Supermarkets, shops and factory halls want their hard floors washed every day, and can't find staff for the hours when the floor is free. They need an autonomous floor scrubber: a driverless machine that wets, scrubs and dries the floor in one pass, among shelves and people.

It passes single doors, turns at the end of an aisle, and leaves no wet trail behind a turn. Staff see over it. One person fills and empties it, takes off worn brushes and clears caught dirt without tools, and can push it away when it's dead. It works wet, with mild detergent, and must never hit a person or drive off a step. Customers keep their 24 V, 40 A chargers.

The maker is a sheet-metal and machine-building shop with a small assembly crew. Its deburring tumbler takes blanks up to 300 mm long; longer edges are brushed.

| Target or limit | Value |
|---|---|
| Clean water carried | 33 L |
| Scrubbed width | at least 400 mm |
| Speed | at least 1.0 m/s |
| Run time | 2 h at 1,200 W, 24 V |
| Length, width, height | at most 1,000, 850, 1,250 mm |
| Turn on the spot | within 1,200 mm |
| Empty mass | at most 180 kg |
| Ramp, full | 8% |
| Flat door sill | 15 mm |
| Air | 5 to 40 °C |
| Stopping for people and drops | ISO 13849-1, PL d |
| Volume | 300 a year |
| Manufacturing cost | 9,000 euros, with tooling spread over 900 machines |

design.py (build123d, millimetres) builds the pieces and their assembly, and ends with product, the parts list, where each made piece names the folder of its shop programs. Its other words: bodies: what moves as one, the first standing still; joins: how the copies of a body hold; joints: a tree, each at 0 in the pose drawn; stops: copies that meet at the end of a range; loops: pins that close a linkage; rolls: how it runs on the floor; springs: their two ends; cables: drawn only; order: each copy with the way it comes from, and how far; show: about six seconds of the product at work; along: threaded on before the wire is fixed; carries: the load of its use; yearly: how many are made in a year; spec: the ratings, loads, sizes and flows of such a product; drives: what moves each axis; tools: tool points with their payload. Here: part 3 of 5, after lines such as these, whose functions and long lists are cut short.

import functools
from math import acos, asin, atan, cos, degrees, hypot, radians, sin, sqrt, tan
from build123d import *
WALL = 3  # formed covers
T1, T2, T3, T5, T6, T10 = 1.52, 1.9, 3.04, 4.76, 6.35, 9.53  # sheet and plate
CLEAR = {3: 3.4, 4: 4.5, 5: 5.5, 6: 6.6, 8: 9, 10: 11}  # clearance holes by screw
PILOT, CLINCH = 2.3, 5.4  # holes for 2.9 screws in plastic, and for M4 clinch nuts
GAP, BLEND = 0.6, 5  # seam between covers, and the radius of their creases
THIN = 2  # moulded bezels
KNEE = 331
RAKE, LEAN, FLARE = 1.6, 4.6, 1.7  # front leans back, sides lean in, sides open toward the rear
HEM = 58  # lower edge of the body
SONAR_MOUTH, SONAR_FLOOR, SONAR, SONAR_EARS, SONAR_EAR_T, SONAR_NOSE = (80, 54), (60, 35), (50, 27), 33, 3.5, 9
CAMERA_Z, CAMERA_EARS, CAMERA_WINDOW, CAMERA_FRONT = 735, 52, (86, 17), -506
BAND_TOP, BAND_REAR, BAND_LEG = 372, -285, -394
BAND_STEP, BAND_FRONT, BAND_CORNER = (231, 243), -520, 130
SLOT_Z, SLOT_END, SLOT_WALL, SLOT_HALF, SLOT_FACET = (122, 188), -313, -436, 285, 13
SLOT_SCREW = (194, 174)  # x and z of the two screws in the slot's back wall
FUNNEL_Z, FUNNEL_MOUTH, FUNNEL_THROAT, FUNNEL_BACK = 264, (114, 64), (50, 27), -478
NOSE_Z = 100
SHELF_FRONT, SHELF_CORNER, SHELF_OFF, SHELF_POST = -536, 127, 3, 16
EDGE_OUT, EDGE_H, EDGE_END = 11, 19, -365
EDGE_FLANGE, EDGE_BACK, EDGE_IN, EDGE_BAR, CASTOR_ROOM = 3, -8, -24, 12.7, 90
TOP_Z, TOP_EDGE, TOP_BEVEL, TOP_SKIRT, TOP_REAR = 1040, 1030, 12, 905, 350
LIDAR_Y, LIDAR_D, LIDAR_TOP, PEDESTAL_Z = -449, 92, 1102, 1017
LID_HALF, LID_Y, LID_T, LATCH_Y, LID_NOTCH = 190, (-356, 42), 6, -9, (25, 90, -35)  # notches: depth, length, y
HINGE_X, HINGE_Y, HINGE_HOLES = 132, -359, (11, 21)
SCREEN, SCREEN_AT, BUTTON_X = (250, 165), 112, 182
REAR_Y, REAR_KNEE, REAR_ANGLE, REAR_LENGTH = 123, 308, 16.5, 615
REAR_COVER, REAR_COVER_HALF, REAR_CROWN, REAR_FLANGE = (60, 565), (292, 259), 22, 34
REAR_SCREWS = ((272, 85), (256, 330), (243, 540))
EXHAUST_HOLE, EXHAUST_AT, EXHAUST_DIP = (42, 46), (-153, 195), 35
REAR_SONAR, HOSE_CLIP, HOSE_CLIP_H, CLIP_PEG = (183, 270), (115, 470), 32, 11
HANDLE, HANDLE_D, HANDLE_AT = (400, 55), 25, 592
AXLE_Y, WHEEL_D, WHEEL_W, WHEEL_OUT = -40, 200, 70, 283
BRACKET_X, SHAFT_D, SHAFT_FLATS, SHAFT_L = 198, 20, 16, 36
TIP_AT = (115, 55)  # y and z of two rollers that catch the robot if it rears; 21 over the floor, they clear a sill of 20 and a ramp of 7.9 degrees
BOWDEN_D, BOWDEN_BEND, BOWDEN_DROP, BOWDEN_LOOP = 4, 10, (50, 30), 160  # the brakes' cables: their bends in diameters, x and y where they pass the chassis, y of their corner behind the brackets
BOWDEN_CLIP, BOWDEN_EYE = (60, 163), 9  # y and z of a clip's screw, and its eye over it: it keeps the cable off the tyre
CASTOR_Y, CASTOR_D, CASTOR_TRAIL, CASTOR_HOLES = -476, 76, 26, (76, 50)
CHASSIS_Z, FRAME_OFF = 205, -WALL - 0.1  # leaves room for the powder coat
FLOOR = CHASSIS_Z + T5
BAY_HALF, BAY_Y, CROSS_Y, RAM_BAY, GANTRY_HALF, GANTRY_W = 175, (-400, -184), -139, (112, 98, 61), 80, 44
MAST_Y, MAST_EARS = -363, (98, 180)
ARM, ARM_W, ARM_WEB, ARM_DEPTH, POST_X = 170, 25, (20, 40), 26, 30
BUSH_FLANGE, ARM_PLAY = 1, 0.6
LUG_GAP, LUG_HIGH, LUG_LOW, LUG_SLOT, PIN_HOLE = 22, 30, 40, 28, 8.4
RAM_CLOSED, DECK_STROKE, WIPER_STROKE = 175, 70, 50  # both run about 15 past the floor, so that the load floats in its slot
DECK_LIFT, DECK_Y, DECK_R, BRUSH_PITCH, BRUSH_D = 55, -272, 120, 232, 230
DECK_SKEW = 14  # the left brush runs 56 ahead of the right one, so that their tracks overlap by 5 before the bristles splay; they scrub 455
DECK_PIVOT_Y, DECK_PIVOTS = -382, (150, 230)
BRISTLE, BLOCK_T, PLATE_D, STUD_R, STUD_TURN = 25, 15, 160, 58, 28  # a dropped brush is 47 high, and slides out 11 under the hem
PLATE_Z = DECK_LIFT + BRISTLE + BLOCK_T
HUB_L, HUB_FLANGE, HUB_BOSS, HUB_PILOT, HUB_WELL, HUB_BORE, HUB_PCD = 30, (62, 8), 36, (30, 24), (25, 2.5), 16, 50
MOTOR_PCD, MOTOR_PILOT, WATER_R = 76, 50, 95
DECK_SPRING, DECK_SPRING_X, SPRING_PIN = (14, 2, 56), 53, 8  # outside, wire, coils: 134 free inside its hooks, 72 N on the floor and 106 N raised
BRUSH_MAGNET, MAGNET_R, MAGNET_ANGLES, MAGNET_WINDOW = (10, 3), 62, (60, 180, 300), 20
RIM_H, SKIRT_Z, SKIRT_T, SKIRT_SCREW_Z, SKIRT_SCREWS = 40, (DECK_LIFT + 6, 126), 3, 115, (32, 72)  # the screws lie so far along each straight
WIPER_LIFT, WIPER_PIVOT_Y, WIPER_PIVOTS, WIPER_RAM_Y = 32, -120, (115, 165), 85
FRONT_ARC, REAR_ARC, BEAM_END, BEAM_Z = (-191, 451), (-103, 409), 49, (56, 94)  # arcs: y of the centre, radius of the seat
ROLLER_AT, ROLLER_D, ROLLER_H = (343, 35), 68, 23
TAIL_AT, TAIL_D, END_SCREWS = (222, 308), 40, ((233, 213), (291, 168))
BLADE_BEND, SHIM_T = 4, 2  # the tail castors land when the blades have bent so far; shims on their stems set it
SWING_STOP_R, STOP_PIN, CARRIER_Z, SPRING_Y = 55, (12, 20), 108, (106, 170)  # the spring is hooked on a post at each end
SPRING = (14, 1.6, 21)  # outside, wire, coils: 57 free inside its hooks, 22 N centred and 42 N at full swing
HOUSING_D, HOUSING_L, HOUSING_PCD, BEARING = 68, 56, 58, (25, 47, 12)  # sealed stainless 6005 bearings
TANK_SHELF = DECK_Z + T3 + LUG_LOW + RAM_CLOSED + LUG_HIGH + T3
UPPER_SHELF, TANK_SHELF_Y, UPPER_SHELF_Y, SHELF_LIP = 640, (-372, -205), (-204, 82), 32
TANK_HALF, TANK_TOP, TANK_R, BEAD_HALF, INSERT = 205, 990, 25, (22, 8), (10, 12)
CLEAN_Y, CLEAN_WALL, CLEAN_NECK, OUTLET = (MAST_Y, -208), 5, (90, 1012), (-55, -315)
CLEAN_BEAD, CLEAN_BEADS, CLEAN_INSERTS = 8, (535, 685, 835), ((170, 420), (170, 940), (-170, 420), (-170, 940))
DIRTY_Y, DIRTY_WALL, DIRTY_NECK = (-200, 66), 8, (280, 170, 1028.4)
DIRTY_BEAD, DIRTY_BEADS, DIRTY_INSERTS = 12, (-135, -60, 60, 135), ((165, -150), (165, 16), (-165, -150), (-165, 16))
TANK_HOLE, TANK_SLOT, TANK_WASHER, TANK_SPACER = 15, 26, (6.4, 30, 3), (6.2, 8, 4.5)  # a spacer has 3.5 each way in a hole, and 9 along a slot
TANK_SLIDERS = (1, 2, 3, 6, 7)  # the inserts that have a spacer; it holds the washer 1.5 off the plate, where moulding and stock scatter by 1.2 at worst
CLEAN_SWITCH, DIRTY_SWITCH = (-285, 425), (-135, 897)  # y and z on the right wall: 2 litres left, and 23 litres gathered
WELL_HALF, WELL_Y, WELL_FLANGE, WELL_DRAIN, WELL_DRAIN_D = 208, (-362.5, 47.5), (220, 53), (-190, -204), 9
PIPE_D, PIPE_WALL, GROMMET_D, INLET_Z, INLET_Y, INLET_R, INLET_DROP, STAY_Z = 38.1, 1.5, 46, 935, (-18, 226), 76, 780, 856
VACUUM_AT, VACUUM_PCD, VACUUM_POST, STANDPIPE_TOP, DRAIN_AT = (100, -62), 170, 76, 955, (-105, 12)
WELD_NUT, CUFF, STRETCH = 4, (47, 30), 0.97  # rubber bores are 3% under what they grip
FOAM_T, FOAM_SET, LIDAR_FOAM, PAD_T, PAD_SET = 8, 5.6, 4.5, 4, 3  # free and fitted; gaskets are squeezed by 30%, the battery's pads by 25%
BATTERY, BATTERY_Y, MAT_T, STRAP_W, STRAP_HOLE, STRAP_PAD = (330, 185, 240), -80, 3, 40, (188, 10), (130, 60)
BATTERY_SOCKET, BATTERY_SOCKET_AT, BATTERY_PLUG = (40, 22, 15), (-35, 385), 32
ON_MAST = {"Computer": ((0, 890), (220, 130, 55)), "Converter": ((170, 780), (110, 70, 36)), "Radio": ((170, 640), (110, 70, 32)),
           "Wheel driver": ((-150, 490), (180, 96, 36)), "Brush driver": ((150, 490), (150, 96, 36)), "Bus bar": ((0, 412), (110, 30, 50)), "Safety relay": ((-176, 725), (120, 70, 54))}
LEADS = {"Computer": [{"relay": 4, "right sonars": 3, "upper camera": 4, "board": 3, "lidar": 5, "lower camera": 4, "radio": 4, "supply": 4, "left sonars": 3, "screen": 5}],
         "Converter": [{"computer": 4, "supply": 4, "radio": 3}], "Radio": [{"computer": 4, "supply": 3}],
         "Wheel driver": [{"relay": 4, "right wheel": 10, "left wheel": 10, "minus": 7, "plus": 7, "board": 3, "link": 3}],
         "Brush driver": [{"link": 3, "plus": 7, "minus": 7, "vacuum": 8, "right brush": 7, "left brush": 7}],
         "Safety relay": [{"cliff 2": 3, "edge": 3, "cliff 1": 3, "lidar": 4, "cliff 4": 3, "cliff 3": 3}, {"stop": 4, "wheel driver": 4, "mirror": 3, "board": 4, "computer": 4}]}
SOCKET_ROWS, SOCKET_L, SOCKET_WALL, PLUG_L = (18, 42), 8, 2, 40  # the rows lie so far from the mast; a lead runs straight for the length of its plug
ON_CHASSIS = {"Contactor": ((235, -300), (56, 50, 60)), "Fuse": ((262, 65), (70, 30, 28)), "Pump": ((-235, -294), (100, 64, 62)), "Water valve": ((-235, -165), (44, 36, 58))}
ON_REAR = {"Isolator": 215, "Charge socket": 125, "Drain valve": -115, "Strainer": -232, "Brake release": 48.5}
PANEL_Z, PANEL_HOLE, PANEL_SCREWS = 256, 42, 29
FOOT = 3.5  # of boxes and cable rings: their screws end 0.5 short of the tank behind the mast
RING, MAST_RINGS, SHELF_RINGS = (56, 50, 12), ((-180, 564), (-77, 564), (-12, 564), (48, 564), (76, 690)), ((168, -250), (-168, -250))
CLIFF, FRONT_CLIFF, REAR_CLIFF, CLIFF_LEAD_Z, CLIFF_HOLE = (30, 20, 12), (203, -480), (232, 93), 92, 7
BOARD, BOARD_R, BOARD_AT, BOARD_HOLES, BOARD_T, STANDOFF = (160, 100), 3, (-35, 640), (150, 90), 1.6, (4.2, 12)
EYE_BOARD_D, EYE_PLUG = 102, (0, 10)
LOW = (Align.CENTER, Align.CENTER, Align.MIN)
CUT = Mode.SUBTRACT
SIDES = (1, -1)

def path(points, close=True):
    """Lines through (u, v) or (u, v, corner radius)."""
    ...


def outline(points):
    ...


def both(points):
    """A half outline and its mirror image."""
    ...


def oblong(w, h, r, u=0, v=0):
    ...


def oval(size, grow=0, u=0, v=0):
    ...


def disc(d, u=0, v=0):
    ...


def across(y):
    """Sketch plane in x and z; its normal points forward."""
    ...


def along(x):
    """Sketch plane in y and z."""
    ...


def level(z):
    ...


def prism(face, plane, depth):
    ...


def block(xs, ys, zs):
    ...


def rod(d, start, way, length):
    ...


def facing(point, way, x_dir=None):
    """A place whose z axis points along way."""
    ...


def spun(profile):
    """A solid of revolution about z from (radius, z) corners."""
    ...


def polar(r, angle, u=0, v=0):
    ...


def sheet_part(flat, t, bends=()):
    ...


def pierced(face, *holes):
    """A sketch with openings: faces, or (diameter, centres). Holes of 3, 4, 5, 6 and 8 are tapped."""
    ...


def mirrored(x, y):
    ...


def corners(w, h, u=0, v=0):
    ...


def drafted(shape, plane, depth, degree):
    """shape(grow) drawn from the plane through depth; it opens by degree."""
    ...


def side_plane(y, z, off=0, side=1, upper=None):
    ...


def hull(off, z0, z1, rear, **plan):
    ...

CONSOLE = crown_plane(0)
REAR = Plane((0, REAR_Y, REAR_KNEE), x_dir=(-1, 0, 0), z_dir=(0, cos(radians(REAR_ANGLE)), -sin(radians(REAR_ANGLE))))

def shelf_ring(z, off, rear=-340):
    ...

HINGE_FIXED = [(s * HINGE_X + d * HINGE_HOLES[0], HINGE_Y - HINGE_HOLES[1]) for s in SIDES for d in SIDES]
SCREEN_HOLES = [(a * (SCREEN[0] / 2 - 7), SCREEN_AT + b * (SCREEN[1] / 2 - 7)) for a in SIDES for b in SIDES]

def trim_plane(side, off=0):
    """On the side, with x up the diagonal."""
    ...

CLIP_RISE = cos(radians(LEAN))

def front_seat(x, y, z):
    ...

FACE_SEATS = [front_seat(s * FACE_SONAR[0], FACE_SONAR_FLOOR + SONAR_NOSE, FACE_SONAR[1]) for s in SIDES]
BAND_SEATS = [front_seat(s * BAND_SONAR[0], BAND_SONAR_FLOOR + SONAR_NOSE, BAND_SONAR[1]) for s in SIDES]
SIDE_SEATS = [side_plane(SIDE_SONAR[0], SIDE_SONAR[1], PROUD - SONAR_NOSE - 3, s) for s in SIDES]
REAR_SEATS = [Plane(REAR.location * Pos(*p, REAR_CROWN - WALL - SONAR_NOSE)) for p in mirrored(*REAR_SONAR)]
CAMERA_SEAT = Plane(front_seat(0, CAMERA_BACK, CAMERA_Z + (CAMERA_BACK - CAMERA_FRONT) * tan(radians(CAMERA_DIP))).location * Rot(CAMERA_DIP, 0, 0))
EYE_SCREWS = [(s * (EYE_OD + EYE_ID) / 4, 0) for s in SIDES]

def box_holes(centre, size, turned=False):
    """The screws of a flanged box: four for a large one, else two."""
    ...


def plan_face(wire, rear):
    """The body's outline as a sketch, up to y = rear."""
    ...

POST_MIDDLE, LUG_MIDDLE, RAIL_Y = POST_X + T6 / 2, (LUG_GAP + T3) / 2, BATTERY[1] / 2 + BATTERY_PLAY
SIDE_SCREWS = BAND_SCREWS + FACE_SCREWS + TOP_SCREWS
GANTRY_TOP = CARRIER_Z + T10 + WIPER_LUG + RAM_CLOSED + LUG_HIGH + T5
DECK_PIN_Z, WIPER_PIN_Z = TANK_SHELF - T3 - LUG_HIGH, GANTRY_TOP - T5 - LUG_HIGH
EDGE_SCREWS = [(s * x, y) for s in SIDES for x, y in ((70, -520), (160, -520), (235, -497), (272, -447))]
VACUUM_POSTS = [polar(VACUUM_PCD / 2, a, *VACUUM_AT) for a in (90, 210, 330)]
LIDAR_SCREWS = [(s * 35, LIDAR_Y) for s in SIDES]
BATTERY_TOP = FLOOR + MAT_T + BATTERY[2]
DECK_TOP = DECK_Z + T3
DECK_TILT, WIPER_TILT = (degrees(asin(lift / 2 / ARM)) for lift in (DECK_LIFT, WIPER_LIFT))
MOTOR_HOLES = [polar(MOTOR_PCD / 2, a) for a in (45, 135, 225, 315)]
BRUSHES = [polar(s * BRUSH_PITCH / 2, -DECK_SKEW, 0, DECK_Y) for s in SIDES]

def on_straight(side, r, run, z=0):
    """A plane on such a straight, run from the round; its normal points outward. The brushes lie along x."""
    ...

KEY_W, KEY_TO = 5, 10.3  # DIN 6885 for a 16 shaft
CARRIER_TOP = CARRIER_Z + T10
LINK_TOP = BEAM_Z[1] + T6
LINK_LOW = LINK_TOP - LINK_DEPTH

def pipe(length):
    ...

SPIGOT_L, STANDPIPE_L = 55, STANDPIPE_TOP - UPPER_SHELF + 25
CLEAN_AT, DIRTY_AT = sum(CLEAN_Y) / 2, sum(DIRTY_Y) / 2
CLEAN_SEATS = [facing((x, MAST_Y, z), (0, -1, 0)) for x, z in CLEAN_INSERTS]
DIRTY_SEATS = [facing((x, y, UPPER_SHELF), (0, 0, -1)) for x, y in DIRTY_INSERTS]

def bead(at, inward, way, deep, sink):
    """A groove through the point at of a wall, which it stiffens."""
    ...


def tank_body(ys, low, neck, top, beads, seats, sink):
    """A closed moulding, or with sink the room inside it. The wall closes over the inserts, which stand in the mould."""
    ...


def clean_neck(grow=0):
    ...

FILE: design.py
def clean_body(sink=0):
    beads = [bead((0, y, z), (0, s, 0), (1, 0, 0), CLEAN_BEAD, sink) for y, s in zip(CLEAN_Y, SIDES) for z in CLEAN_BEADS]
    return tank_body(CLEAN_Y, TANK_SHELF, clean_neck, CLEAN_NECK[1], beads, CLEAN_SEATS, sink)


def dirty_neck(grow=0):
    return oblong(DIRTY_NECK[0] + 2 * grow, DIRTY_NECK[1] + 2 * grow, 30 + grow, 0, DIRTY_AT)


def dirty_body(sink=0):
    """Upright beads lead the suction's load the short way, into floor and roof, and leave the upright corners whole."""
    walls = [*(((x, y, 0), (0, s, 0)) for y, s in zip(DIRTY_Y, SIDES) for x in DIRTY_BEADS), *(((s * TANK_HALF, DIRTY_AT, 0), (-s, 0, 0)) for s in SIDES)]
    return tank_body(DIRTY_Y, UPPER_SHELF, dirty_neck, DIRTY_NECK[2], [bead(*wall, (0, 0, 1), DIRTY_BEAD, sink) for wall in walls], DIRTY_SEATS, sink)


# Holes for grommets: diameter, mouth, direction
OUTLET_HOLE = 22
CLEAN_PORTS = [(OUTLET_HOLE, (*OUTLET, TANK_SHELF), (0, 0, 1)), (OUTLET_HOLE, (-TANK_HALF, *CLEAN_SWITCH), (1, 0, 0))]
DIRTY_PORTS = [*((GROMMET_D, (*p, UPPER_SHELF), (0, 0, 1)) for p in (VACUUM_AT, DRAIN_AT)), (GROMMET_D, (0, DIRTY_Y[1], INLET_Z), (0, -1, 0)), (OUTLET_HOLE, (-TANK_HALF, *DIRTY_SWITCH), (1, 0, 0))]


def make_clean_tank():  # 33 litres
    with BuildPart() as tank:
        add(clean_body())
        add(clean_body(CLEAN_WALL), mode=CUT)
        split(bisect_by=level(CLEAN_NECK[1]), keep=Keep.BOTTOM)
        add([rod(*port, 2 * CLEAN_WALL) for port in CLEAN_PORTS], mode=CUT)
    return tank.part


def make_recovery_tank():  # the level switch ends the run at 23 litres, before the float shuts at 26
    with BuildPart() as tank:
        add(dirty_body())
        add(dirty_body(DIRTY_WALL), mode=CUT)
        split(bisect_by=level(DIRTY_NECK[2]), keep=Keep.BOTTOM)
        add([rod(*port, 2 * DIRTY_WALL) for port in DIRTY_PORTS], mode=CUT)
    return tank.part


WELL_TOP, WELL_LOW = TOP_Z - WALL - 0.1, TANK_TOP + FOAM_SET


def well_body(sink=0):
    plan = lambda grow: oblong(2 * (WELL_HALF + grow - sink), WELL_Y[1] - WELL_Y[0] + 2 * (grow - sink), 24 + grow - sink, 0, sum(WELL_Y) / 2)
    body = drafted(plan, level(WELL_TOP), WELL_LOW + sink - WELL_TOP, -3)
    return body.fillet(2 * WALL - sink, body.faces().sort_by(Axis.Z)[0].edges())


def well_flange():
    return oblong(2 * WELL_FLANGE[0], WELL_FLANGE[1] - WELL_Y[0] + 0.2, 20, 0, (WELL_FLANGE[1] + WELL_Y[0] - 0.2) / 2)


def make_tank_well():
    """Bonded under the lid's opening and sealed round both necks: what is spilt runs through its drain to the floor."""
    with BuildPart() as well:
        add(prism(well_flange(), level(WELL_TOP), -WALL))
        add(well_body())
        add(well_body(WALL), mode=CUT)
        add([prism(opening, level(WELL_LOW), WALL) for opening in (clean_neck(3), dirty_neck(3), disc(WELL_DRAIN_D, *WELL_DRAIN))], mode=CUT)
    return well.part


def flat_filler_gasket():
    return pierced(clean_neck(13), clean_neck(3)), FOAM_T


def make_filler_gasket():
    return sheet_part(*flat_filler_gasket())


def flat_neck_gasket():
    return pierced(dirty_neck(15), dirty_neck(3)), FOAM_T


def make_neck_gasket():
    return sheet_part(*flat_neck_gasket())


def flat_lid_gasket():
    return pierced(dirty_neck(6), dirty_neck(-11)), FOAM_T


def make_lid_gasket():
    return sheet_part(*flat_lid_gasket())


def flat_vacuum_gasket():
    """Holds the blower down on its plate; the standpipe is sealed by a grommet in the blower's inlet."""
    return pierced(disc(120), disc(GROMMET_D + 16)), FOAM_T


def make_vacuum_gasket():
    return sheet_part(*flat_vacuum_gasket())


def flat_vacuum_plate():
    return pierced(disc(VACUUM_PCD + 20), disc(92), (CLEAR[5], [(x - VACUUM_AT[0], y - VACUUM_AT[1]) for x, y in VACUUM_POSTS])), T3


def make_vacuum_plate():
    return sheet_part(*flat_vacuum_plate())


def make_standpipe():
    return pipe(STANDPIPE_L)


def make_inlet_pipe():
    with BuildPart() as inlet:
        with BuildSketch(Plane((0, INLET_Y[0], INLET_Z), z_dir=(0, 1, 0))):
            Circle(PIPE_D / 2)
            Circle(PIPE_D / 2 - PIPE_WALL, mode=CUT)
        sweep(path=along(0) * path([(INLET_Y[0], INLET_Z), (INLET_Y[1], INLET_Z, INLET_R), (INLET_Y[1], INLET_DROP)], False))
    return inlet.part


BASKET, BASKET_Z, BASKET_LEDGE, BASKET_GRIP = (110, 100), (-80, -29, 30), 5.5, (50, 40)  # heights of floor, ledge and rim from the inlet
BASKET_NOTCH = PIPE_D / 2 + 3  # from the axis of the inlet
PIPE_CLAMP, CLAMP_PITCH, CLAMP_GAP, CLINCH_M6 = (71, 30, 58), 52, 1, 8.75  # DIN 3015-1, group 5
BASKET_Y, CLAMP_Y = INLET_Y[0] - 4 - BASKET[1] / 2, INLET_Y[0] + PIPE_CLAMP[1] / 2 + 3


def basket_plan(inset):
    return oblong(BASKET[0] - 2 * inset, BASKET[1] - 2 * inset, 14 - inset)


def basket_body(sink=0):
    floor, ledge, rim = BASKET_Z
    upper = drafted(lambda grow: basket_plan(sink - grow), level(rim), ledge + sink - rim, -2)
    return upper + drafted(lambda grow: basket_plan(BASKET_LEDGE + sink - grow), level(ledge + sink), floor - ledge, -3)


def basket_notch():
    return prism(outline(both([(BASKET_NOTCH, -BASKET_NOTCH, 18), (BASKET_NOTCH + 5, BASKET_Z[2])])), across(BASKET[1] / 2 + 9), 18)


def make_debris_basket():
    """Sits loose in its holder, with the notch before the inlet pipe, and is lifted out by its grip."""
    grip = lambda grow: oblong(BASKET_GRIP[0] + 2 * grow, THIN + 2 * grow, 0.3, 0, (THIN - BASKET[1]) / 2)
    with BuildPart() as basket:
        add(basket_body())
        add([basket_body(THIN), basket_notch()], mode=CUT)
        add(drafted(grip, level(BASKET_Z[2]), BASKET_GRIP[1], -0.6))
        with BuildSketch(level(BASKET_Z[0])), GridLocations(7, 38, 11, 2):
            SlotOverall(33, 3.5, rotation=90)
        extrude(amount=THIN, mode=CUT)
    return basket.part


def flat_basket_holder():
    """The base plate of a clamp on the inlet pipe; the basket's ledge lies on it."""
    half, rear = BASKET[0] / 2 + 7, CLAMP_Y + PIPE_CLAMP[1] / 2
    edge = [(half, BASKET_Y - BASKET[1] / 2 - 4, 18), (half, INLET_Y[0], 15), (PIPE_CLAMP[0] / 2 + 3, rear, 6)]
    return pierced(outline(both(edge)), Pos(0, BASKET_Y) * basket_plan(BASKET_LEDGE - 0.5), (CLINCH_M6, mirrored(CLAMP_PITCH / 2, CLAMP_Y))), T3


def make_basket_holder():
    return sheet_part(*flat_basket_holder())


# ---------------------------------------------------------------- circuit boards


def make_control_board():
    with BuildPart() as board:
        extrude(pierced(oblong(*BOARD, BOARD_R), (3.2, corners(*BOARD_HOLES))), amount=BOARD_T)
    return board.part


def make_eye_board():
    with BuildPart() as board:
        extrude(pierced(disc(EYE_BOARD_D), (3.2, EYE_SCREWS)), amount=BOARD_T)
    return board.part


# ---------------------------------------------------------------- bought: screws, nuts and washers

BUTTON_HEADS = {3: (5.7, 1.65, 2), 4: (7.6, 2.2, 2.5), 5: (9.5, 2.75, 3), 6: (10.5, 3.3, 4), 8: (14, 4.4, 5)}  # ISO 7380: head, its height, key
CAP_HEADS = {3: (5.5, 3, 2.5), 4: (7, 4, 3), 5: (8.5, 5, 4), 6: (10, 6, 5), 8: (13, 8, 6)}  # ISO 4762
SHOULDERS = {8: (6, 11, 13, 5.5, 4), 20: (16, 22, 30, 14, 10)}  # ISO 7379: thread, its length, head, its height, key


def hexagon(flats):
    return outline([polar(flats / sqrt(3), 60 * k) for k in range(6)])


def shank(d, length):
    return [(0, -length), (0.38 * d, -length), (d / 2, 0.12 * d - length), (d / 2, 0)]


def turned_part(profile, key=0):
    """A body of revolution, with a hexagon socket in its top if key is given."""
    with BuildPart(mode=Mode.PRIVATE) as part:
        add(spun(profile))
        if key:
            add(prism(hexagon(key), level(max(p[1] for p in profile)), -0.5 * key), mode=CUT)
    return part.part


@functools.cache
def button_screw(d, length):
    head, k, key = BUTTON_HEADS[d]
    return turned_part([*shank(d, length), (head / 2, 0), (head / 2, 0.2 * k), (0.42 * head, 0.55 * k), (0.62 * key, k), (0, k)], key)


@functools.cache
def cover_screw():
    """ISO 7380-2 M4 x 10"""
    return turned_part([*shank(4, 10), (4.7, 0), (4.7, 0.8), (3.6, 0.8), (1.6, 2.2), (0, 2.2)], 2.5)


@functools.cache
def cap_screw(d, length):
    head, k, key = CAP_HEADS[d]
    return turned_part([*shank(d, length), (head / 2, 0), (head / 2, 0.9 * k), (0.45 * head, k), (0, k)], key)


@functools.cache
def tapping_screw(length):
    return turned_part([(0, -length), (0.3, -length), (1.45, 2.3 - length), (1.45, 0), (2.75, 0), (2.75, 1.4), (1.8, 2.4), (0, 2.4)])


@functools.cache
def shoulder_screw(length, d=8):
    size, tip, head, k, key = SHOULDERS[d]
    return turned_part([*shank(size, tip), (d / 2, 0), (d / 2, length), (head / 2, length), (head / 2, length + k - 0.5), (head / 2 - 0.5, length + k), (0, length + k)], key)


def washer(bore, d, t):
    return turned_part([(bore / 2, 0), (d / 2, 0), (d / 2, t), (bore / 2, t)])


def nut(d, flats, height, collar=0):
    with BuildPart(mode=Mode.PRIVATE) as part:
        extrude(hexagon(flats), amount=height)
        if collar:
            Cylinder(0.45 * flats, height + collar, align=LOW)
        Cylinder(d / 2, height + collar, align=LOW, mode=CUT)
    return part.part

def make_clinch_nut():
    """z = 0 is the far face of the sheet."""
    return turned_part([(2, -0.9), (CLINCH / 2, -0.9), (CLINCH / 2, 0), (3.95, 0), (3.95, 2), (2, 2)])


def make_holder_nut():
    return turned_part([(3, -0.9), (CLINCH_M6 / 2, -0.9), (CLINCH_M6 / 2, 0), (5.5, 0), (5.5, 4), (3, 4)])


def make_pipe_clamp():
    """One half; the pipe lies along y."""
    w, depth, h = PIPE_CLAMP
    with BuildPart() as half:
        add(prism(oblong(w, depth, 3), level(CLAMP_GAP / 2), (h - CLAMP_GAP) / 2))
        add([rod(PIPE_D, (0, -depth / 2, 0), (0, 1, 0), depth), *(rod(CLEAR[6], (s * CLAMP_PITCH / 2, 0, 0), (0, 0, 1), h) for s in SIDES)], mode=CUT)
    return half.part


def dowel(d, length):
    return turned_part([(0, 0), (0.4 * d, 0), (d / 2, 0.1 * d), (d / 2, length - 0.1 * d), (0.4 * d, length), (0, length)])


def make_wing_screw():
    with BuildPart() as screw:
        add(spun([*shank(5, 16), (5.5, 0), (4.2, 6.5), (0, 6.5)]))
        add(prism(outline(both([(4, 1), (13, 6, 3), (11, 13, 3), (3, 6)])), across(1), 2))
    return screw.part


def star_knob(d, stud):
    """DIN 6336; z = 0 bears on the work. stud: its length, or 0 for an M10 bush."""
    with BuildPart(mode=Mode.PRIVATE) as knob:
        Cylinder(0.23 * d, 0.4 * d, align=LOW)
        with BuildSketch(level(0.33 * d)):
            Circle(d / 2)
            with PolarLocations(0.56 * d, 7):
                Circle(0.14 * d, mode=CUT)
        extrude(amount=0.3 * d)
        add(spun([*shank(8, stud), (0, 0)]) if stud else rod(10, (0, 0, 0), (0, 0, 1), 20), mode=Mode.ADD if stud else CUT)
    return knob.part


def flanged_bush(bore, d, flange, length, flange_t=BUSH_FLANGE):
    r, end = bore / 2 + 0.02, flange_t - length
    return turned_part([(r, flange_t), (flange / 2, flange_t), (flange / 2, 0), (d / 2, 0), (d / 2, end + 0.8), (d / 2 - 0.3, end), (r, end)])


def make_tank_insert():
    """z = 0 is flush with the tank's outside."""
    r, length = INSERT[0] / 2, INSERT[1]
    return turned_part([(3, 0), (r, 0), (r, -length), (0, -length), (0, 1.5 - length), (3, 1.5 - length)])


def make_shelf_post():
    return turned_part([(2, 0), (5, 0), (5, SHELF_POST - 1.6), (12, SHELF_POST - 1.6), (12, SHELF_POST - 0.1), (0, SHELF_POST - 0.1), (0, 10), (2, 10)])


def magnet(d, t):
    return turned_part([(0, 0), (d / 2, 0), (d / 2, t), (0, t)])


def make_key():
    with BuildPart() as key:
        add(prism(oval((KEY_W, 20)), along(HUB_BORE / 2 - 3), KEY_W))
    return key.part


def grommet(bore, d, wall=CLEAN_WALL):
    """A top-hat seal with a barb; z = 0 is the wall's outside."""
    r, barb = STRETCH * bore / 2, -wall - 0.2
    return turned_part([(r, 3), (d / 2 + 5, 3), (d / 2 + 5, 0), (d / 2, 0), (d / 2, barb), (d / 2 + 0.6, barb), (d / 2 - 0.6, -wall - 4), (r, -wall - 4)])


def make_cable_ring():
    """The leads run along y, and are pushed in through the gap."""
    w, h, depth = RING
    with BuildPart() as holder:
        add(prism(pierced(oblong(w, h, 8, 0, h / 2), oblong(w - 6, h - 2 * FOOT, 5, 0, h / 2)), across(depth / 2), depth))
        add([block((-3.5, 3.5), (-depth, depth), (h / 2, h)), rod(CLEAR[3], (0, 0, 0), (0, 0, 1), FOOT)], mode=CUT)
    return holder.part


def p_clip(d, reach, height):
    eye = (reach, -5, height)
    with BuildPart() as clip:
        add([block((-5, eye[0]), (-5, 5), (0, 2.4)), rod(d + 2.6, eye, (0, 1, 0), 10)])
        add([rod(CLEAR[4], (0, 0, 0), (0, 0, 1), 3), rod(d + 0.2, eye, (0, 1, 0), 10)], mode=CUT)
    return clip.part


def make_lead_clip():
    return p_clip(3, FRONT_CLIFF[0] - SLOT_SCREW[0], 3)


def make_bowden_clip():
    return p_clip(BOWDEN_D, BOWDEN_EYE, RELEASE_AT[1])


def make_handle():
    """Its feet stand on z = 0."""
    half, height = HANDLE[0] / 2, HANDLE[1]
    with BuildPart() as handle:
        sweep(disc(HANDLE_D, half), path=across(0) * path(both([(half, 0), (half, height, 30)]), False))
        add([rod(8, (s * half, 0, 0), (0, 0, 1), 18) for s in SIDES], mode=CUT)
    return handle.part


# ---------------------------------------------------------------- bought: drives
# Hub motor: z runs outward from the wheel bracket

TYRE_AT = WHEEL_OUT - WHEEL_W - BRACKET_X - T6
RELEASE_AT = (27, 4)  # where the brake's release cable enters the shaft's collar: over the axle, and out from the bracket


def make_hub_stator():
    with BuildPart() as stator:
        add(spun([(5, -SHAFT_L), (9, -SHAFT_L), (10, 1 - SHAFT_L), (10, 0), (15, 0), (15, 8), (10, 8), (10, 42), (50, 42), (50, 39), (69, 39), (69, 67), (50, 67), (50, 46), (10, 46), (10, 69), (0, 69), (0, 40), (5, 40)]))
        add([block((s * SHAFT_FLATS / 2, s * 12), (-12, 12), (-SHAFT_L, 0)) for s in SIDES], mode=CUT)
        add(rod(7, (0, *RELEASE_AT), (0, -1, 0), 14))
    return stator.part


def make_hub_brake():
    """16 N m: the pair holds the full robot on 9 degrees, and stops it from 1.2 m/s in 0.5 m."""
    return turned_part([(30, 17), (62, 17), (62, 37), (10, 37), (10, 26), (30, 26)])


def make_hub_rotor():
    out = TYRE_AT + WHEEL_W
    with BuildPart() as rotor:
        add(spun([(12, 9), (30, 9), (34, 13), (72, 13), (74, TYRE_AT + 1), (80, TYRE_AT + 1), (80, out - 1), (74, out - 1), (71, out - 7), (36, out - 7), (30, out - 3), (0, out - 3), (0, 71), (21, 71), (21, 70), (23.5, 70),
                  (23.5, 56), (28, 56), (28, 68), (70, 68), (70, 16), (28, 16), (28, 25), (23.5, 25), (23.5, 11), (12, 11)]))
        with Locations((0, 0, out - 7)):
            with PolarLocations(64, 6, 20):  # screws of the side cover
                Cylinder(3.5, 2.5, align=LOW)
    return rotor.part


def make_tyre():
    return turned_part([(80, TYRE_AT), (WHEEL_D / 2, TYRE_AT, 5), (WHEEL_D / 2, TYRE_AT + WHEEL_W, 5), (80, TYRE_AT + WHEEL_W)])


def castor_fork(wheel, height, trail, width, race):
    """Swivels about z under a mounting face at z = 0."""
    axle, top = wheel / 2 - height, -0.13 * height
    with BuildPart(mode=Mode.PRIVATE) as fork:
        add(rod(race, (0, 0, top - 0.1), (0, 0, -1), 0.04 * height))
        cheek = outline([(-0.3 * race, top - 1), (trail + 4, top - 1), (trail + 10, axle - 12, 8), (trail - 9, axle - 7, 8), (-0.3 * race, 3.2 * top)])
        add([prism(cheek, along(s * (width / 2 + 1)), 3 * s) for s in SIDES])
        add(block((-width / 2 - 1, width / 2 + 1), (-0.3 * race, trail + 4), (top - 1, top - 0.05 * height)))
        add(rod(0.13 * wheel, (-width / 2 - 6, trail, axle), (1, 0, 0), width + 12))
        add([rod(0.09 * wheel, (s * (width / 2 + 6), trail, axle), (-s, 0, 0), 5) for s in SIDES], mode=CUT)  # the axle's hollow rivet ends
    return fork.part


def make_castor_plate():
    with BuildPart() as plate:
        add(prism(pierced(oblong(CASTOR_HOLES[0] + 16, CASTOR_HOLES[1] + 16, 7), (CLEAR[6], corners(*CASTOR_HOLES))), level(-4), 4))
        add(rod(58, (0, 0, 0), (0, 0, -1), 0.13 * NOSE_Z))
    return plate.part


def make_castor_wheel():
    r, bore = CASTOR_D / 2, 0.065 * CASTOR_D + 0.05
    half = [(bore, 26), (r, 26, 11), (r, 2, 11), (12, 2)]
    return turned_part([*half, *((p[0], -p[1], *p[2:]) for p in reversed(half))])


TAIL_H, TAIL_TRAIL = BEAM_Z[1] - 2 * SHIM_T - WIPER_LIFT - BLADE_BEND, 15


def make_tail_stem():
    return turned_part([(0, -0.13 * TAIL_H), (17, -0.13 * TAIL_H), (17, 0), (5, 0), (5, 25), (0, 25)])


def make_tail_wheel():
    bore = 0.065 * TAIL_D + 0.05
    return turned_part([(bore, -9), (TAIL_D / 2, -9, 5), (TAIL_D / 2, 9, 5), (bore, 9)])


def make_brush_motor():
    """z = 0 stands on the deck."""
    with BuildPart() as motor:
        add(spun([(10.1, -3), (MOTOR_PILOT / 2, -3), (MOTOR_PILOT / 2, 0), (48, 0), (48, 56, 4), (40, 56), (40, 160), (41, 160), (41, 190, 6), (0, 190), (0, 20), (10.1, 20)]))
        add([rod(6, (*p, 0), (0, 0, 1), 14) for p in MOTOR_HOLES], mode=CUT)
        add(rod(16, (0, 0, 175), (0, -1, 0), 50))  # cable gland
    return motor.part


KEY_Z = 14


def make_brush_shaft():
    """z = 0 is the hub's flange face."""
    with BuildPart() as shaft:
        add(spun([(4, 18), (4, -2), (7.5, -2), (8, -1.5), (8, HUB_L), (10, HUB_L), (10, DECK_TOP - PLATE_Z - T3 + 19.8), (0, DECK_TOP - PLATE_Z - T3 + 19.8), (0, 18)]))
        add(Pos(0, 0, KEY_Z) * make_key(), mode=CUT)
    return shaft.part


BRUSH_MAGNETS = [polar(MAGNET_R, a) for a in MAGNET_ANGLES]


def make_brush():
    """z = 0 is the top of its block, whose groove catches the water and whose funnel leads it onto the hub."""
    bore = HUB_PILOT[0] / 2 + 0.5
    with BuildPart() as brush:
        add(spun([(bore, 2 - BLOCK_T), (36, 0), (WATER_R - 9, 0), (WATER_R - 9, -6), (WATER_R + 9, -6), (WATER_R + 7, 0), (BRUSH_D / 2 - 3, 0, 4), (BRUSH_D / 2 - 3, -BLOCK_T), (bore, -BLOCK_T)]))
        with Locations((0, 0, -BLOCK_T - BRISTLE)):
            for r, count in ((BRUSH_D / 2 - 9, 28), (84, 22), (62, 16)):
                with PolarLocations(r, count):
                    Cone(9, 6, BRISTLE, align=LOW)
        for a in (0, 120, 240):
            add(Pos(*polar(STUD_R, a)) * spun([(0, 0), (5, 0), (5, T3 + 0.5), (8, T3 + 0.5), (8, T3 + 3), (7, T3 + 4), (0, T3 + 4)]))
        add([rod(6, (*polar(WATER_R, 30 + 60 * k), 0), (0, 0, -1), BLOCK_T) for k in range(6)], mode=CUT)  # water holes
        add([rod(BRUSH_MAGNET[0], (*p, 0), (0, 0, -1), BRUSH_MAGNET[1]) for p in BRUSH_MAGNETS], mode=CUT)
    return brush.part


def make_actuator():
    """The rear pin lies along x at the origin, the rod points down, the motor lies at +y."""
    with BuildPart() as case:
        add(prism(oval((44, 82), 0, 0, 19), level(-14), -30))
        add([rod(20, (-10, 0, 0), (1, 0, 0), 20), block((-10, 10), (-10, 10), (0, -15)), rod(33, (0, 0, -40), (0, 0, -1), RAM_CLOSED - 70), rod(35, (0, 38, -40), (0, 0, -1), 62), rod(10, (0, 40, -15), (0, 0, 1), 8)])
        add([rod(8.1, (-10, 0, 0), (1, 0, 0), 20), rod(20.2, (0, 0, -44), (0, 0, -1), RAM_CLOSED)], mode=CUT)
    return case.part


def make_actuator_rod():
    with BuildPart() as ram:
        add(spun([(0, -44), (10, -44), (10, -RAM_CLOSED - 8), (8, -RAM_CLOSED - 10), (0, -RAM_CLOSED - 10)]))
        add(rod(10, (-10, 0, -RAM_CLOSED), (1, 0, 0), 20), mode=CUT)
    return ram.part


FAN_H = VACUUM_POST - FOAM_SET


def make_vacuum_motor():
    """z = 0 lies on its plate; the inlet is on top and the outlet points rearward."""
    with BuildPart() as motor:
        add(spun([(0, -92), (40, -92), (45, -80), (45, 0), (72, 0, 5), (72, FAN_H, 10), (GROMMET_D / 2, FAN_H), (GROMMET_D / 2, FAN_H - 22), (0, FAN_H - 22)]))
        add(rod(38, (53, 0, 34), (0, 1, 0), 100))
        add(rod(33, (53, 55, 34), (0, 1, 0), 45), mode=CUT)
    return motor.part


def make_muffler():
    """Bends down toward +y, and blows out through the rear cover."""
    r, bore, bend = CUFF[0] / 2, 16, Axis((0, 28, 0), (-1, 0, 0))
    with BuildPart() as muffler:
        add(spun([(STRETCH * 19, -20), (r, -20), (r, 0), (bore, 0), (STRETCH * 19, -0.01)]))
        add(Solid.revolve(pierced(disc(2 * r), disc(2 * bore)), EXHAUST_DIP, bend))
        add(spun([(bore, 0), (r, 0), (r, 45), (30, 52), (30, 150, 6), (19, 150), (19, 195), (bore, 195)]).rotate(bend, EXHAUST_DIP))
    return muffler.part


def make_hose_cuff():
    """The end of a 38 hose; z = 0 is the end of the pipe that it is pushed on."""
    return washer(STRETCH * PIPE_D, *CUFF)


def make_hose_clamp():
    """Drawn tight, 0.4 into the rubber."""
    r = CUFF[0] / 2 - 0.4
    with BuildPart() as clamp:
        add([spun([(r, 0), (r + 0.7, 0), (r + 0.7, 9), (r, 9)]), block((r + 0.2, r + 8), (-7, 7), (0.5, 8.5))])
        add(prism(hexagon(7), Plane((r + 4.5, 7, 4.5), z_dir=(0, 1, 0)), 5))
    return clamp.part


# ---------------------------------------------------------------- bought: water parts


FLOAT_SOCKET = 20


def make_float_valve():
    """Sits on the standpipe's mouth; the ball rises in the cage and shuts it."""
    with BuildPart() as valve:
        add([prism(oval((54, 104), 0, 0, -25), Plane.XY, 22), rod(GROMMET_D + 6, (0, 0, 0), (0, 0, -1), FLOAT_SOCKET), rod(46, (0, -52, 0), (0, 0, -1), 95)])
        add([prism(oval((36, 86), 0, 0, -26), level(2), 17), rod(GROMMET_D, (0, 0, 0), (0, 0, -1), FLOAT_SOCKET), rod(34, (0, 0, 0), (0, 0, 1), 3), rod(30, (0, -52, -3), (0, 0, 1), 6), rod(42, (0, -52, -3), (0, 0, -1), 89)], mode=CUT)
        add([block((-30, 30), (-55, -49), (-85, -12)), block((-3, 3), (-80, -28), (-85, -25))], mode=CUT)
    return valve.part


ELBOW = 22


def make_outlet_elbow():
    """Its stem is pushed up into the tank's grommet."""
    with BuildPart() as elbow:
        add([spun([(0, 10), (8, 10), (8, -3), (11, -3), (11, -ELBOW - 11), (0, -ELBOW - 11)]), rod(19, (0, 0, -ELBOW), (-1, 0, 0), ELBOW)])
        add([rod(10, (0, 0, 10), (0, 0, -1), ELBOW + 15), rod(9, (0, 0, -ELBOW), (-1, 0, 0), ELBOW)], mode=CUT)
    return elbow.part


def make_weld_nut():
    with BuildPart() as weld_nut:
        extrude(pierced(hexagon(10), disc(5)), amount=WELD_NUT)
    return weld_nut.part


def make_filler_cap():
    """Drawn 1 over the neck's bore; it is twisted out by its bar."""
    rim, plug = CLEAN_NECK[0] / 2 + 2, CLEAN_NECK[0] / 2 - CLEAN_WALL + 0.5
    with BuildPart() as cap:
        add(spun([(0, 3), (rim, 3), (rim, 0), (plug, 0), (plug, -9), (plug - 1.5, -12), (plug - 4, -12), (plug - 4, 0), (0, 0)]))
        add(prism(outline(both([(3, 3), (3, 13), (7, 15), (7, 19, 2)])), along(-35), 70))
        add(rod(3, (0, 20, 0), (0, 0, 1), 3), mode=CUT)  # vent
    return cap.part


def make_level_switch():
    """z = 0 lies on its grommet; the float swings on the inner end."""
    return turned_part([(0, 10), (11, 10), (11, 0), (8, 0), (8, -18), (5, -20), (5, -26), (7.5, -26), (7.5, -62, 3), (0, -62)])


def make_well_drain():
    return turned_part([(WELL_DRAIN_D / 2, 0), (9.5, 0), (9.5, -2), (5.5, -2), (5.5, -16), (WELL_DRAIN_D / 2, -16)])


def make_drain_plug():
    """z = 0 lies on the cuff."""
    with BuildPart() as plug:
        add(spun([(0, 3), (CUFF[0] / 2, 3), (CUFF[0] / 2, 0), (19, 0), (19, -15), (17.5, -18), (15, -18), (15, 0), (0, 0)]))
        add(prism(oval((36, 6)), level(3), 16))
    return plug.part


def make_hose_clip():
    """The cuff lies along y, and snaps in between its jaws."""
    bore = CUFF[0] - 0.6
    with BuildPart() as clip:
        add([block((-15, 15), (-10, 10), (0, 14)), rod(4, (CLIP_PEG, 0, 0), (0, 0, -1), WALL), rod(bore + 6, (0, -10, HOSE_CLIP_H), (0, 1, 0), 20)])
        add([rod(bore, (0, -10, HOSE_CLIP_H), (0, 1, 0), 20), prism(outline(both([(16, HOSE_CLIP_H), (25, HOSE_CLIP_H + 30)])), across(10), 20)], mode=CUT)
        add([rod(CLEAR[5], (0, 0, 0), (0, 0, 1), 4), rod(10.5, (0, 0, 4), (0, 0, 1), 10)], mode=CUT)
    return clip.part


def make_nozzle():
    """Its check valve and orifice take ten times the head between the two tubes, so that both brushes get the same water."""
    with BuildPart() as nozzle:
        extrude(hexagon(12), amount=8)
        add([rod(6, (0, 0, 0), (0, 0, -1), 10), rod(11, (0, 0, 0), (0, 0, 1), 22)])
        add([rod(1.2, (0, 0, -10), (0, 0, 1), 2), rod(3.5, (0, 0, -8), (0, 0, 1), 30)], mode=CUT)
    return nozzle.part


# ---------------------------------------------------------------- bought: sensors and electrics

LIDAR_BASE = PEDESTAL_Z + T3
LIDAR_WINDOW = (1044 - LIDAR_BASE, 1086 - LIDAR_BASE)


def make_lidar_base():
    with BuildPart() as base:
        Cylinder(LIDAR_D / 2, LIDAR_WINDOW[0], align=LOW)
        add(rod(16, (0, 0, 0), (0, 0, -1), 14))  # socket
        add([rod(5, (x, 0, 0), (0, 0, 1), 10) for x, _ in LIDAR_SCREWS], mode=CUT)
    return base.part


def make_lidar_window():
    return turned_part([(0, LIDAR_WINDOW[0]), (LIDAR_D / 2 - 1.5, LIDAR_WINDOW[0]), (LIDAR_D / 2 - 1.5, LIDAR_WINDOW[1]), (0, LIDAR_WINDOW[1])])


def make_lidar_cap():
    top = LIDAR_TOP - LIDAR_BASE
    return turned_part([(0, LIDAR_WINDOW[1]), (LIDAR_D / 2, LIDAR_WINDOW[1]), (LIDAR_D / 2, top, 3), (0, top)])


def make_low_lidar():
    """Hangs from z = 0."""
    with BuildPart() as lidar:
        add(spun([(0, 0), (26, 0), (26, -28), (29, -29), (29, -42, 2), (0, -42)]))
        add(rod(10, (0, 0, 0), (0, 0, 1), 12))  # socket
        add([rod(3, (s * 18, 0, 0), (0, 0, -1), 8) for s in SIDES], mode=CUT)
    return lidar.part


def make_sonar():
    """Looks along +z; its ears lie on z = 0."""
    with BuildPart() as sonar:
        add(prism(oval(SONAR), level(-14), 14 + SONAR_NOSE + 1))
        add(prism(pierced(oval((2 * SONAR_EARS + 10, 14)), (3.2, [(s * SONAR_EARS, 0) for s in SIDES])), level(-SONAR_EAR_T), SONAR_EAR_T))
        add([rod(17, (s * 11.5, 0, SONAR_NOSE - 0.5), (0, 0, 1), 2) for s in SIDES], mode=CUT)  # transducers
    return sonar.part


def make_depth_camera():
    with BuildPart() as camera:
        add(prism(oblong(90, 25, 6), level(-24), 24))
        add(prism(pierced(oblong(2 * CAMERA_EARS + 10, 16, 4), (3.2, [(s * CAMERA_EARS, 0) for s in SIDES])), level(-2), 2))
        for s in SIDES:
            add(Pos(s * 14, 0) * spun([(0, 0), (6, 0), (6, 5), (4.5, 5), (4.5, 4), (0, 5)]))  # lenses
    return camera.part


def make_safety_edge():
    """Its ends are bonded to the legs of the sensor band."""
    band = hull(0.1, HEM, SLOT_Z[0], 0, front=BAND_FRONT, corner=BAND_CORNER)
    ring_face = lambda off: plan_face(shelf_ring(0, off, -300), -330)
    with BuildPart() as edge:
        profile = ((EDGE_OUT - 7, -EDGE_H), (EDGE_OUT - 2, 3 - EDGE_H), (EDGE_OUT, 7 - EDGE_H), (EDGE_OUT - 1, 11 - EDGE_H), (EDGE_OUT - 5, -5), (1, 0))
        add(Solid.make_loft([shelf_ring(NOSE_Z + z, off) for off, z in profile], ruled=True))
        add([prism(ring_face(EDGE_BACK), level(NOSE_Z - EDGE_FLANGE), -30), prism(ring_face(EDGE_IN), level(NOSE_Z), -30)], mode=CUT)
        add([block((-SLOT_HALF - 6, SLOT_HALF + 6), (SLOT_WALL - 0.5, 0), (0, 200)), band.split(across(BAND_LEG - GAP), Keep.BOTTOM)], mode=CUT)
        split(bisect_by=across(EDGE_END), keep=Keep.TOP)
        add([rod(CLEAR[4], (*p, NOSE_Z), (0, 0, -1), 5) for p in EDGE_SCREWS], mode=CUT)
    return edge.part


def sockets(box):
    """For each lead of a box on the mast: its diameter, and its socket's place across the box and from the mast."""
    width = ON_MAST[box][1][0]
    return {lead: (d, (k - (len(row) - 1) / 2) * (width // len(row)), out) for row, out in zip(LEADS.get(box, []), SOCKET_ROWS) for k, (lead, d) in enumerate(row.items())}


def keyed_socket(d):
    """For the round plug on a lead d thick."""
    r = d / 2 + SOCKET_WALL
    collar = spun([(0, 0), (r + SOCKET_WALL, 0), (r + SOCKET_WALL, SOCKET_L), (r + 0.5, SOCKET_L), (r, SOCKET_L - 0.5), (r, SOCKET_WALL), (0, SOCKET_WALL)])
    return collar + block((-0.75, 0.75), (r - 1, r + 1), (0, SOCKET_L - 1))


def flanged_box(size, screw, fins=False, leads=()):
    """An electronics case on z = 0, with its sockets along the lower side."""
    w, h, d = size
    with BuildPart(mode=Mode.PRIVATE) as case:
        extrude(oblong(w, h, 3), amount=d)
        extrude(pierced(oblong(w + 24, h - 8, 3), (CLEAR[screw], box_holes((0, 0), size))), amount=FOOT)
        if fins:
            add([block((x - 2.5, x + 2.5), (-h, h), (d - 8, d)) for x in range(15 - w // 2, w // 2 - 10, 10)], mode=CUT)
        for lead, x, out in leads:
            add(across(-h / 2) * Pos(x, out) * keyed_socket(lead))
    return case.part


def mast_box(name, fins=False):
    return flanged_box(ON_MAST[name][1], 3, fins, sockets(name).values())


def make_cliff_sensor():
    with BuildPart() as sensor:
        add(flanged_box(CLIFF, 3))
        add([rod(8, (s * 6, 0, CLIFF[2]), (0, 0, -1), 1) for s in SIDES], mode=CUT)  # lenses
    return sensor.part


def make_pump():
    w, h, d = size = ON_CHASSIS["Pump"][1]
    with BuildPart() as pump:
        extrude(pierced(oblong(w + 24, h - 20, 5), (CLEAR[4], box_holes((0, 0), size))), amount=FOOT)
        add([rod(50, (-w / 2, 0, d / 2), (1, 0, 0), w - 5), prism(oblong(h, d - 2, 10, 0, d / 2 + 1), along(w / 2 - 36), 36)])
        add([rod(19, (w / 2 - 18, s * 18, d - 5), (0, 0, 1), 18) for s in SIDES])  # ports
    return pump.part


def make_battery():
    w, d, h = BATTERY
    with BuildPart() as battery:
        extrude(oblong(w, d, 8), amount=h)
        add(prism(oblong(*BATTERY_SOCKET[:2], 5, BATTERY_SOCKET_AT[0] - BATTERY_Y, BATTERY_SOCKET_AT[1] - BATTERY_TOP + h), along(w / 2), -BATTERY_SOCKET[2]), mode=CUT)
    return battery.part


def make_battery_plug():
    """Pushed in by hand through the left hatch; z = 0 is the battery's end."""
    w, h, depth = BATTERY_SOCKET
    with BuildPart() as plug:
        extrude(oblong(w + 0.06, h + 0.06, 5), amount=-depth)  # its seal grips the socket
        extrude(oblong(w + 6, h + 6, 8), amount=BATTERY_PLUG)
    return plug.part


def panel_unit(depth, front):
    """Screwed on from outside; z = 0 is the panel. front: what stands on its flange."""
    with BuildPart(mode=Mode.PRIVATE) as unit:
        extrude(pierced(oblong(2 * PANEL_SCREWS + 12, 54, 8), (CLEAR[4], [(s * PANEL_SCREWS, 0) for s in SIDES])), amount=3)
        add([rod(PANEL_HOLE - 1, (0, 0, 0), (0, 0, -1), depth), *front])
    return unit.part


def make_isolator():
    return panel_unit(38, [rod(42, (0, 0, 0), (0, 0, 1), 10), prism(oval((12, 40)), level(10), 16)])


def make_charge_socket():
    return panel_unit(30, [spun([(0, 0), (20, 0), (20, 18, 3), (0, 18)])])


def make_brake_release():
    return panel_unit(20, [spun([(5.05, 3), (20, 3), (20, 16, 3), (5.05, 16)])])


def make_release_lever():
    with BuildPart() as lever:
        add(spun([(0, 3.1), (5, 3.1), (5, 16.1), (12, 16.1), (12, 28, 2), (0, 28)]))
        add(prism(oval((14, 90), 0, 0, -38), level(19), 8))
    return lever.part


SPOUT = 62


def make_drain_valve():
    return panel_unit(35, [spun([(14, 0), (19, 0), (19, SPOUT), (14, SPOUT)]), rod(10, (0, 17, 22), (0, 1, 0), 12), block((-6, 6), (27, 32), (10, 60))])


def make_strainer():
    return panel_unit(30, [rod(42, (0, 0, 0), (0, 0, 1), 52), rod(38, (0, 0, 28), (0, -1, 0), 75), block((-4, 4), (19, 28), (12, 48))])  # head, bowl, tap


def make_drain_elbow():
    """Pushed onto the drain valve's tail, whose end is z = 0."""
    with BuildPart() as elbow:
        add([rod(CUFF[0], (0, 0, 15), (0, 0, -1), 55), rod(42, (0, 0, -18), (0, 1, 0), 55)])
        add([rod(STRETCH * (PANEL_HOLE - 1), (0, 0, 0), (0, 0, 1), 15), rod(33, (0, 0, 0), (0, 0, -1), 36), rod(33, (0, 0, -18), (0, 1, 0), 55)], mode=CUT)
    return elbow.part


def make_screen():
    with BuildPart() as screen:
        extrude(oblong(*SCREEN, 8), amount=8)
        extrude(oblong(SCREEN[0] - 27, SCREEN[1] - 27, 6), amount=-22)
        add(prism(oblong(217, 136, 1), level(7.5), 1), mode=CUT)  # 10.1 inch glass
        add([rod(4, (u, v - SCREEN_AT, 0), (0, 0, 1), 6.5) for u, v in SCREEN_HOLES], mode=CUT)
    return screen.part


def make_button_body():
    return turned_part([(0, -47), (10.5, -47), (10.5, -14), (11, -14), (11, 0), (14.75, 0), (14.75, 11, 1), (8, 11), (8, 4), (0, 4)])


def make_stop_head():
    return turned_part([(0, 9), (7.9, 9), (7.9, 20), (20, 26), (20, 36, 5), (0, 39)])


def make_start_head():
    return turned_part([(0, 6), (7.9, 6), (7.9, 13, 1), (0, 13)])


def make_button_nut():
    return washer(22, 29, 6)


CAM_PLAY = 0.3  # taken up by the gasket, which stays squeezed by 26%
CAM_Z = TANK_TOP - DIRTY_WALL - CAM_PLAY - TOP_Z


def make_latch_body():
    """z = 0 is the top of the lid."""
    return turned_part([(4.05, -30), (11, -30), (11, 0), (15, 0), (15, 3, 1), (4.05, 3)])


def make_latch_wing():
    with BuildPart() as wing:
        add(spun([(0, CAM_Z - 12), (4, CAM_Z - 12), (4, 3.05), (11, 3.05), (11, 5), (0, 5)]))
        add(prism(oval((36, 6)), level(4), 9))
    return wing.part


def make_latch_cam():
    """Set for height on the latch's shaft; it swings under the tank's roof."""
    with BuildPart() as cam:
        add([prism(oval((52, 20), 0, 16), level(CAM_Z), -4), prism(hexagon(13), level(CAM_Z + 5), -14)])
        add(rod(8, (0, 0, CAM_Z + 5), (0, 0, -1), 14), mode=CUT)
    return cam.part


HINGE_AXIS, LID_OPEN = 6, 105  # open, the lid leans past its centre


def hinge_leaf(way):
    """The pin lies along x, HINGE_AXIS over the leaves' underside."""
    with BuildPart(mode=Mode.PRIVATE) as leaf:
        add(prism(pierced(oblong(40, 21, 3, 0, way * 17.5), (CLEAR[4], [(s * HINGE_HOLES[0], way * HINGE_HOLES[1]) for s in SIDES])), Plane.XY, 4))
        for x0, x1 in ((-9.9, 9.9),) if way > 0 else ((-17, -10), (10, 17)):
            add([rod(11, (x0, 0, HINGE_AXIS), (1, 0, 0), x1 - x0), block((x0, x1), (0, way * 9), (0.5, 4))])
        if way > 0:
            add(Pos(0, 0, HINGE_AXIS) * Rot(90 - LID_OPEN, 0, 0) * block((-5, 5), (0, 4), (0, 8)))  # stop
            add(rod(5.05, (-10, 0, HINGE_AXIS), (1, 0, 0), 20), mode=CUT)
        else:
            add([block((-5, 5), (-5.8, -12), (0, HINGE_AXIS)), rod(5, (-17, 0, HINGE_AXIS), (1, 0, 0), 34)])
    return leaf.part


# ---------------------------------------------------------------- where the repeated pieces stand

X, Y, Z = Vector(1, 0, 0), Vector(0, 1, 0), Vector(0, 0, 1)
OVER = Rot(180, 0, 0)
RAM_PINS = [(DECK_Y, DECK_PIN_Z), (DECK_Y, DECK_PIN_Z - RAM_CLOSED), (WIPER_RAM_Y, WIPER_PIN_Z), (WIPER_RAM_Y, WIPER_PIN_Z - RAM_CLOSED)]
ARM_PIVOTS = [*((DECK_PIVOT_Y, z, DECK_TILT) for z in DECK_PIVOTS), *((WIPER_PIVOT_Y, z, WIPER_TILT) for z in WIPER_PIVOTS)]
ARM_EYES = [eye for y, z, tilt in ARM_PIVOTS for eye in ((y, z), polar(ARM, tilt, y, z))]
PIVOT_EYES = {"Arm pivot": (1, 2, 4, 5, 6, 7), "Spring pivot": (0, 3)}
WHEELS = [facing((s * (BRACKET_X + T6), AXLE_Y, WHEEL_D / 2), s * X, s * Y) for s in SIDES]
HUBS = [Pos(*p, PLATE_Z + T3) for p in BRUSHES]
HINGES = [Pos(s * HINGE_X, HINGE_Y, TOP_Z) for s in SIDES]
TAILS = [Pos(s * TAIL_AT[0], TAIL_AT[1], BEAM_Z[1] - 2 * SHIM_T) for s in SIDES]
ROLLERS = [*(Pos(s * ROLLER_AT[0], ROLLER_AT[1], LINK_TOP) for s in SIDES), *(facing((s * BRACKET_X, *TIP_AT), -s * X) for s in SIDES)]
TRIMS = [trim_plane(s).location for s in SIDES]
BUTTONS = [CONSOLE.location * Pos(-s * BUTTON_X, SCREEN_AT) for s in SIDES]
CAMERAS = [CAMERA_SEAT.location, front_seat(0, FUNNEL_BACK, FUNNEL_Z).location]
SONARS = [seat.location for seat in FACE_SEATS + BAND_SEATS + SIDE_SEATS + REAR_SEATS]
MAST_FRONT, BOARD_Y = MAST_Y - T3, MAST_Y - STANDOFF[1]
VACUUM_Z = UPPER_SHELF - T3 - VACUUM_POST
TOP_BEARING = CARRIER_TOP + HOUSING_L - BEARING[2]
MUFFLER = facing((VACUUM_AT[0] + 53, VACUUM_AT[1] + 100, VACUUM_Z + 34), Y, X)
LATCH = Pos(0, LATCH_Y, TOP_Z)
STOP_Y = AXLE_Y + SWING_STOP_R
HOLDER_Z = INLET_Z - PIPE_CLAMP[2] / 2 - T3
DRAIN_CLIP = REAR.location * Pos(*HOSE_CLIP, REAR_CROWN)
DRAIN_END = DRAIN_CLIP * facing((0, -CUFF[1] / 2, HOSE_CLIP_H), Y)
SPRING_AT = facing((0, SPRING_Y[0] - SPRING_PIN / 2, CARRIER_TOP + SPRING[0] / 2 + 1), Y, Z)

posts = [along(x).location for x in (POST_X, -POST_X - T6)]
halves = [Pos(0, DECK_Y) * Rot(0, 0, a - DECK_SKEW) for a in (0, 180)]
on_mast = lambda x, z, out=0: front_seat(x, MAST_FRONT - out, z).location
on_chassis = lambda name: Pos(*ON_CHASSIS[name][0], FLOOR) * Rot(0, 0, 90)

on_rear = lambda name: facing((ON_REAR[name], REAR_Y, PANEL_Z), Y, -X)
on_sides = lambda spots, off=0: [side_plane(y, z, off, s).location for s in SIDES for y, z in spots]
clips = lambda spots, way: [at * Pos(u, 0, -WALL * CLIP_RISE) * Rot(0, 0, 90 - 90 * s * way) for s, at in zip(SIDES, TRIMS) for u in spots]
lugs = lambda spots, way: [facing((s * LUG_GAP / 2, y, z), s * X, s * way * Y) for y, z in spots for s in SIDES]
upward = lambda spots, z: [Pos(x, y, z) * OVER for x, y in spots]
behind = lambda places, depth: [at * Pos(0, 0, -depth) * OVER for at in places]
on_skirt = lambda out: [at * on_straight(s, DECK_R + out, u, SKIRT_SCREW_Z).location for at in halves for u in SKIRT_SCREWS for s in SIDES]
on_rear_plate = [REAR.location * Pos(s * u, v) for s in SIDES for u, v in REAR_SCREWS]
on_panel = [on_rear(name) * Pos(s * PANEL_SCREWS, 0) for name in ON_REAR for s in SIDES]
spindle_ends = [Pos(0, AXLE_Y, LINK_LOW) * OVER, Pos(0, AXLE_Y, CARRIER_TOP + HOUSING_L)]
brush_ends = behind(HUBS, HUB_WELL[1])
spout = on_rear("Drain valve") * Pos(0, 0, SPOUT) * OVER
tank_washers = [at * Pos(0, 0, TANK_SPACER[2] if k in TANK_SLIDERS else T3) for k, at in enumerate(CLEAN_SEATS + DIRTY_SEATS)]
lead_clips = [facing((s * SLOT_SCREW[0], SLOT_WALL + T3, SLOT_SCREW[1]), Y, s * X) for s in SIDES]
bowden_clips = [facing((s * (BRACKET_X + T6), *BOWDEN_CLIP), s * X, Z) for s in SIDES]
in_side_frame = lambda s: [at for y, z in SIDE_SCREWS for at in behind([side_plane(y, z, 0, s).location], T3 - FRAME_OFF * cos(radians(LEAN * (z > KNEE))))]

# The clinch nuts of each sheet
CLINCHED = {"Left side frame-1": in_side_frame(1), "Right side frame-1": in_side_frame(-1), "Mast-1": upward(HINGE_FIXED, TOP_Z - WALL - T3), "Rear plate-1": behind(on_rear_plate + on_panel, T3),
            "Deck rim-1": behind(on_skirt(0)[:4], 0), "Deck rim-2": behind(on_skirt(0)[4:], 0)}

PLACES = {
    # Frame
    "Wheel bracket": [facing((x, AXLE_Y, WHEEL_D / 2), X, Y) for x in (BRACKET_X, -BRACKET_X - T6)],
    "Deck hanger": posts,
    "Squeegee hanger": posts,
    "Gantry leg": [facing((x, WIPER_RAM_Y, FLOOR), X, Y) for x in (GANTRY_HALF - T5, -GANTRY_HALF)],
    "Upper lug": lugs([(DECK_Y, TANK_SHELF - T3), (WIPER_RAM_Y, GANTRY_TOP - T5)], -1),
    "Battery rail": [facing((0, BATTERY_Y + s * RAIL_Y, FLOOR), s * Y, -s * X) for s in SIDES],
    "Clinch nut": sum(CLINCHED.values(), []),
    # Running gear
    "Wheel": WHEELS,
    "Wheel bearing": [at * Pos(0, 0, z) for at in WHEELS for z in (11, 56)],
    "Axle washer": [at * Pos(0, 0, -T6) * OVER for at in WHEELS],
    "Axle nut": [at * Pos(0, 0, -T6 - 3) * OVER for at in WHEELS],
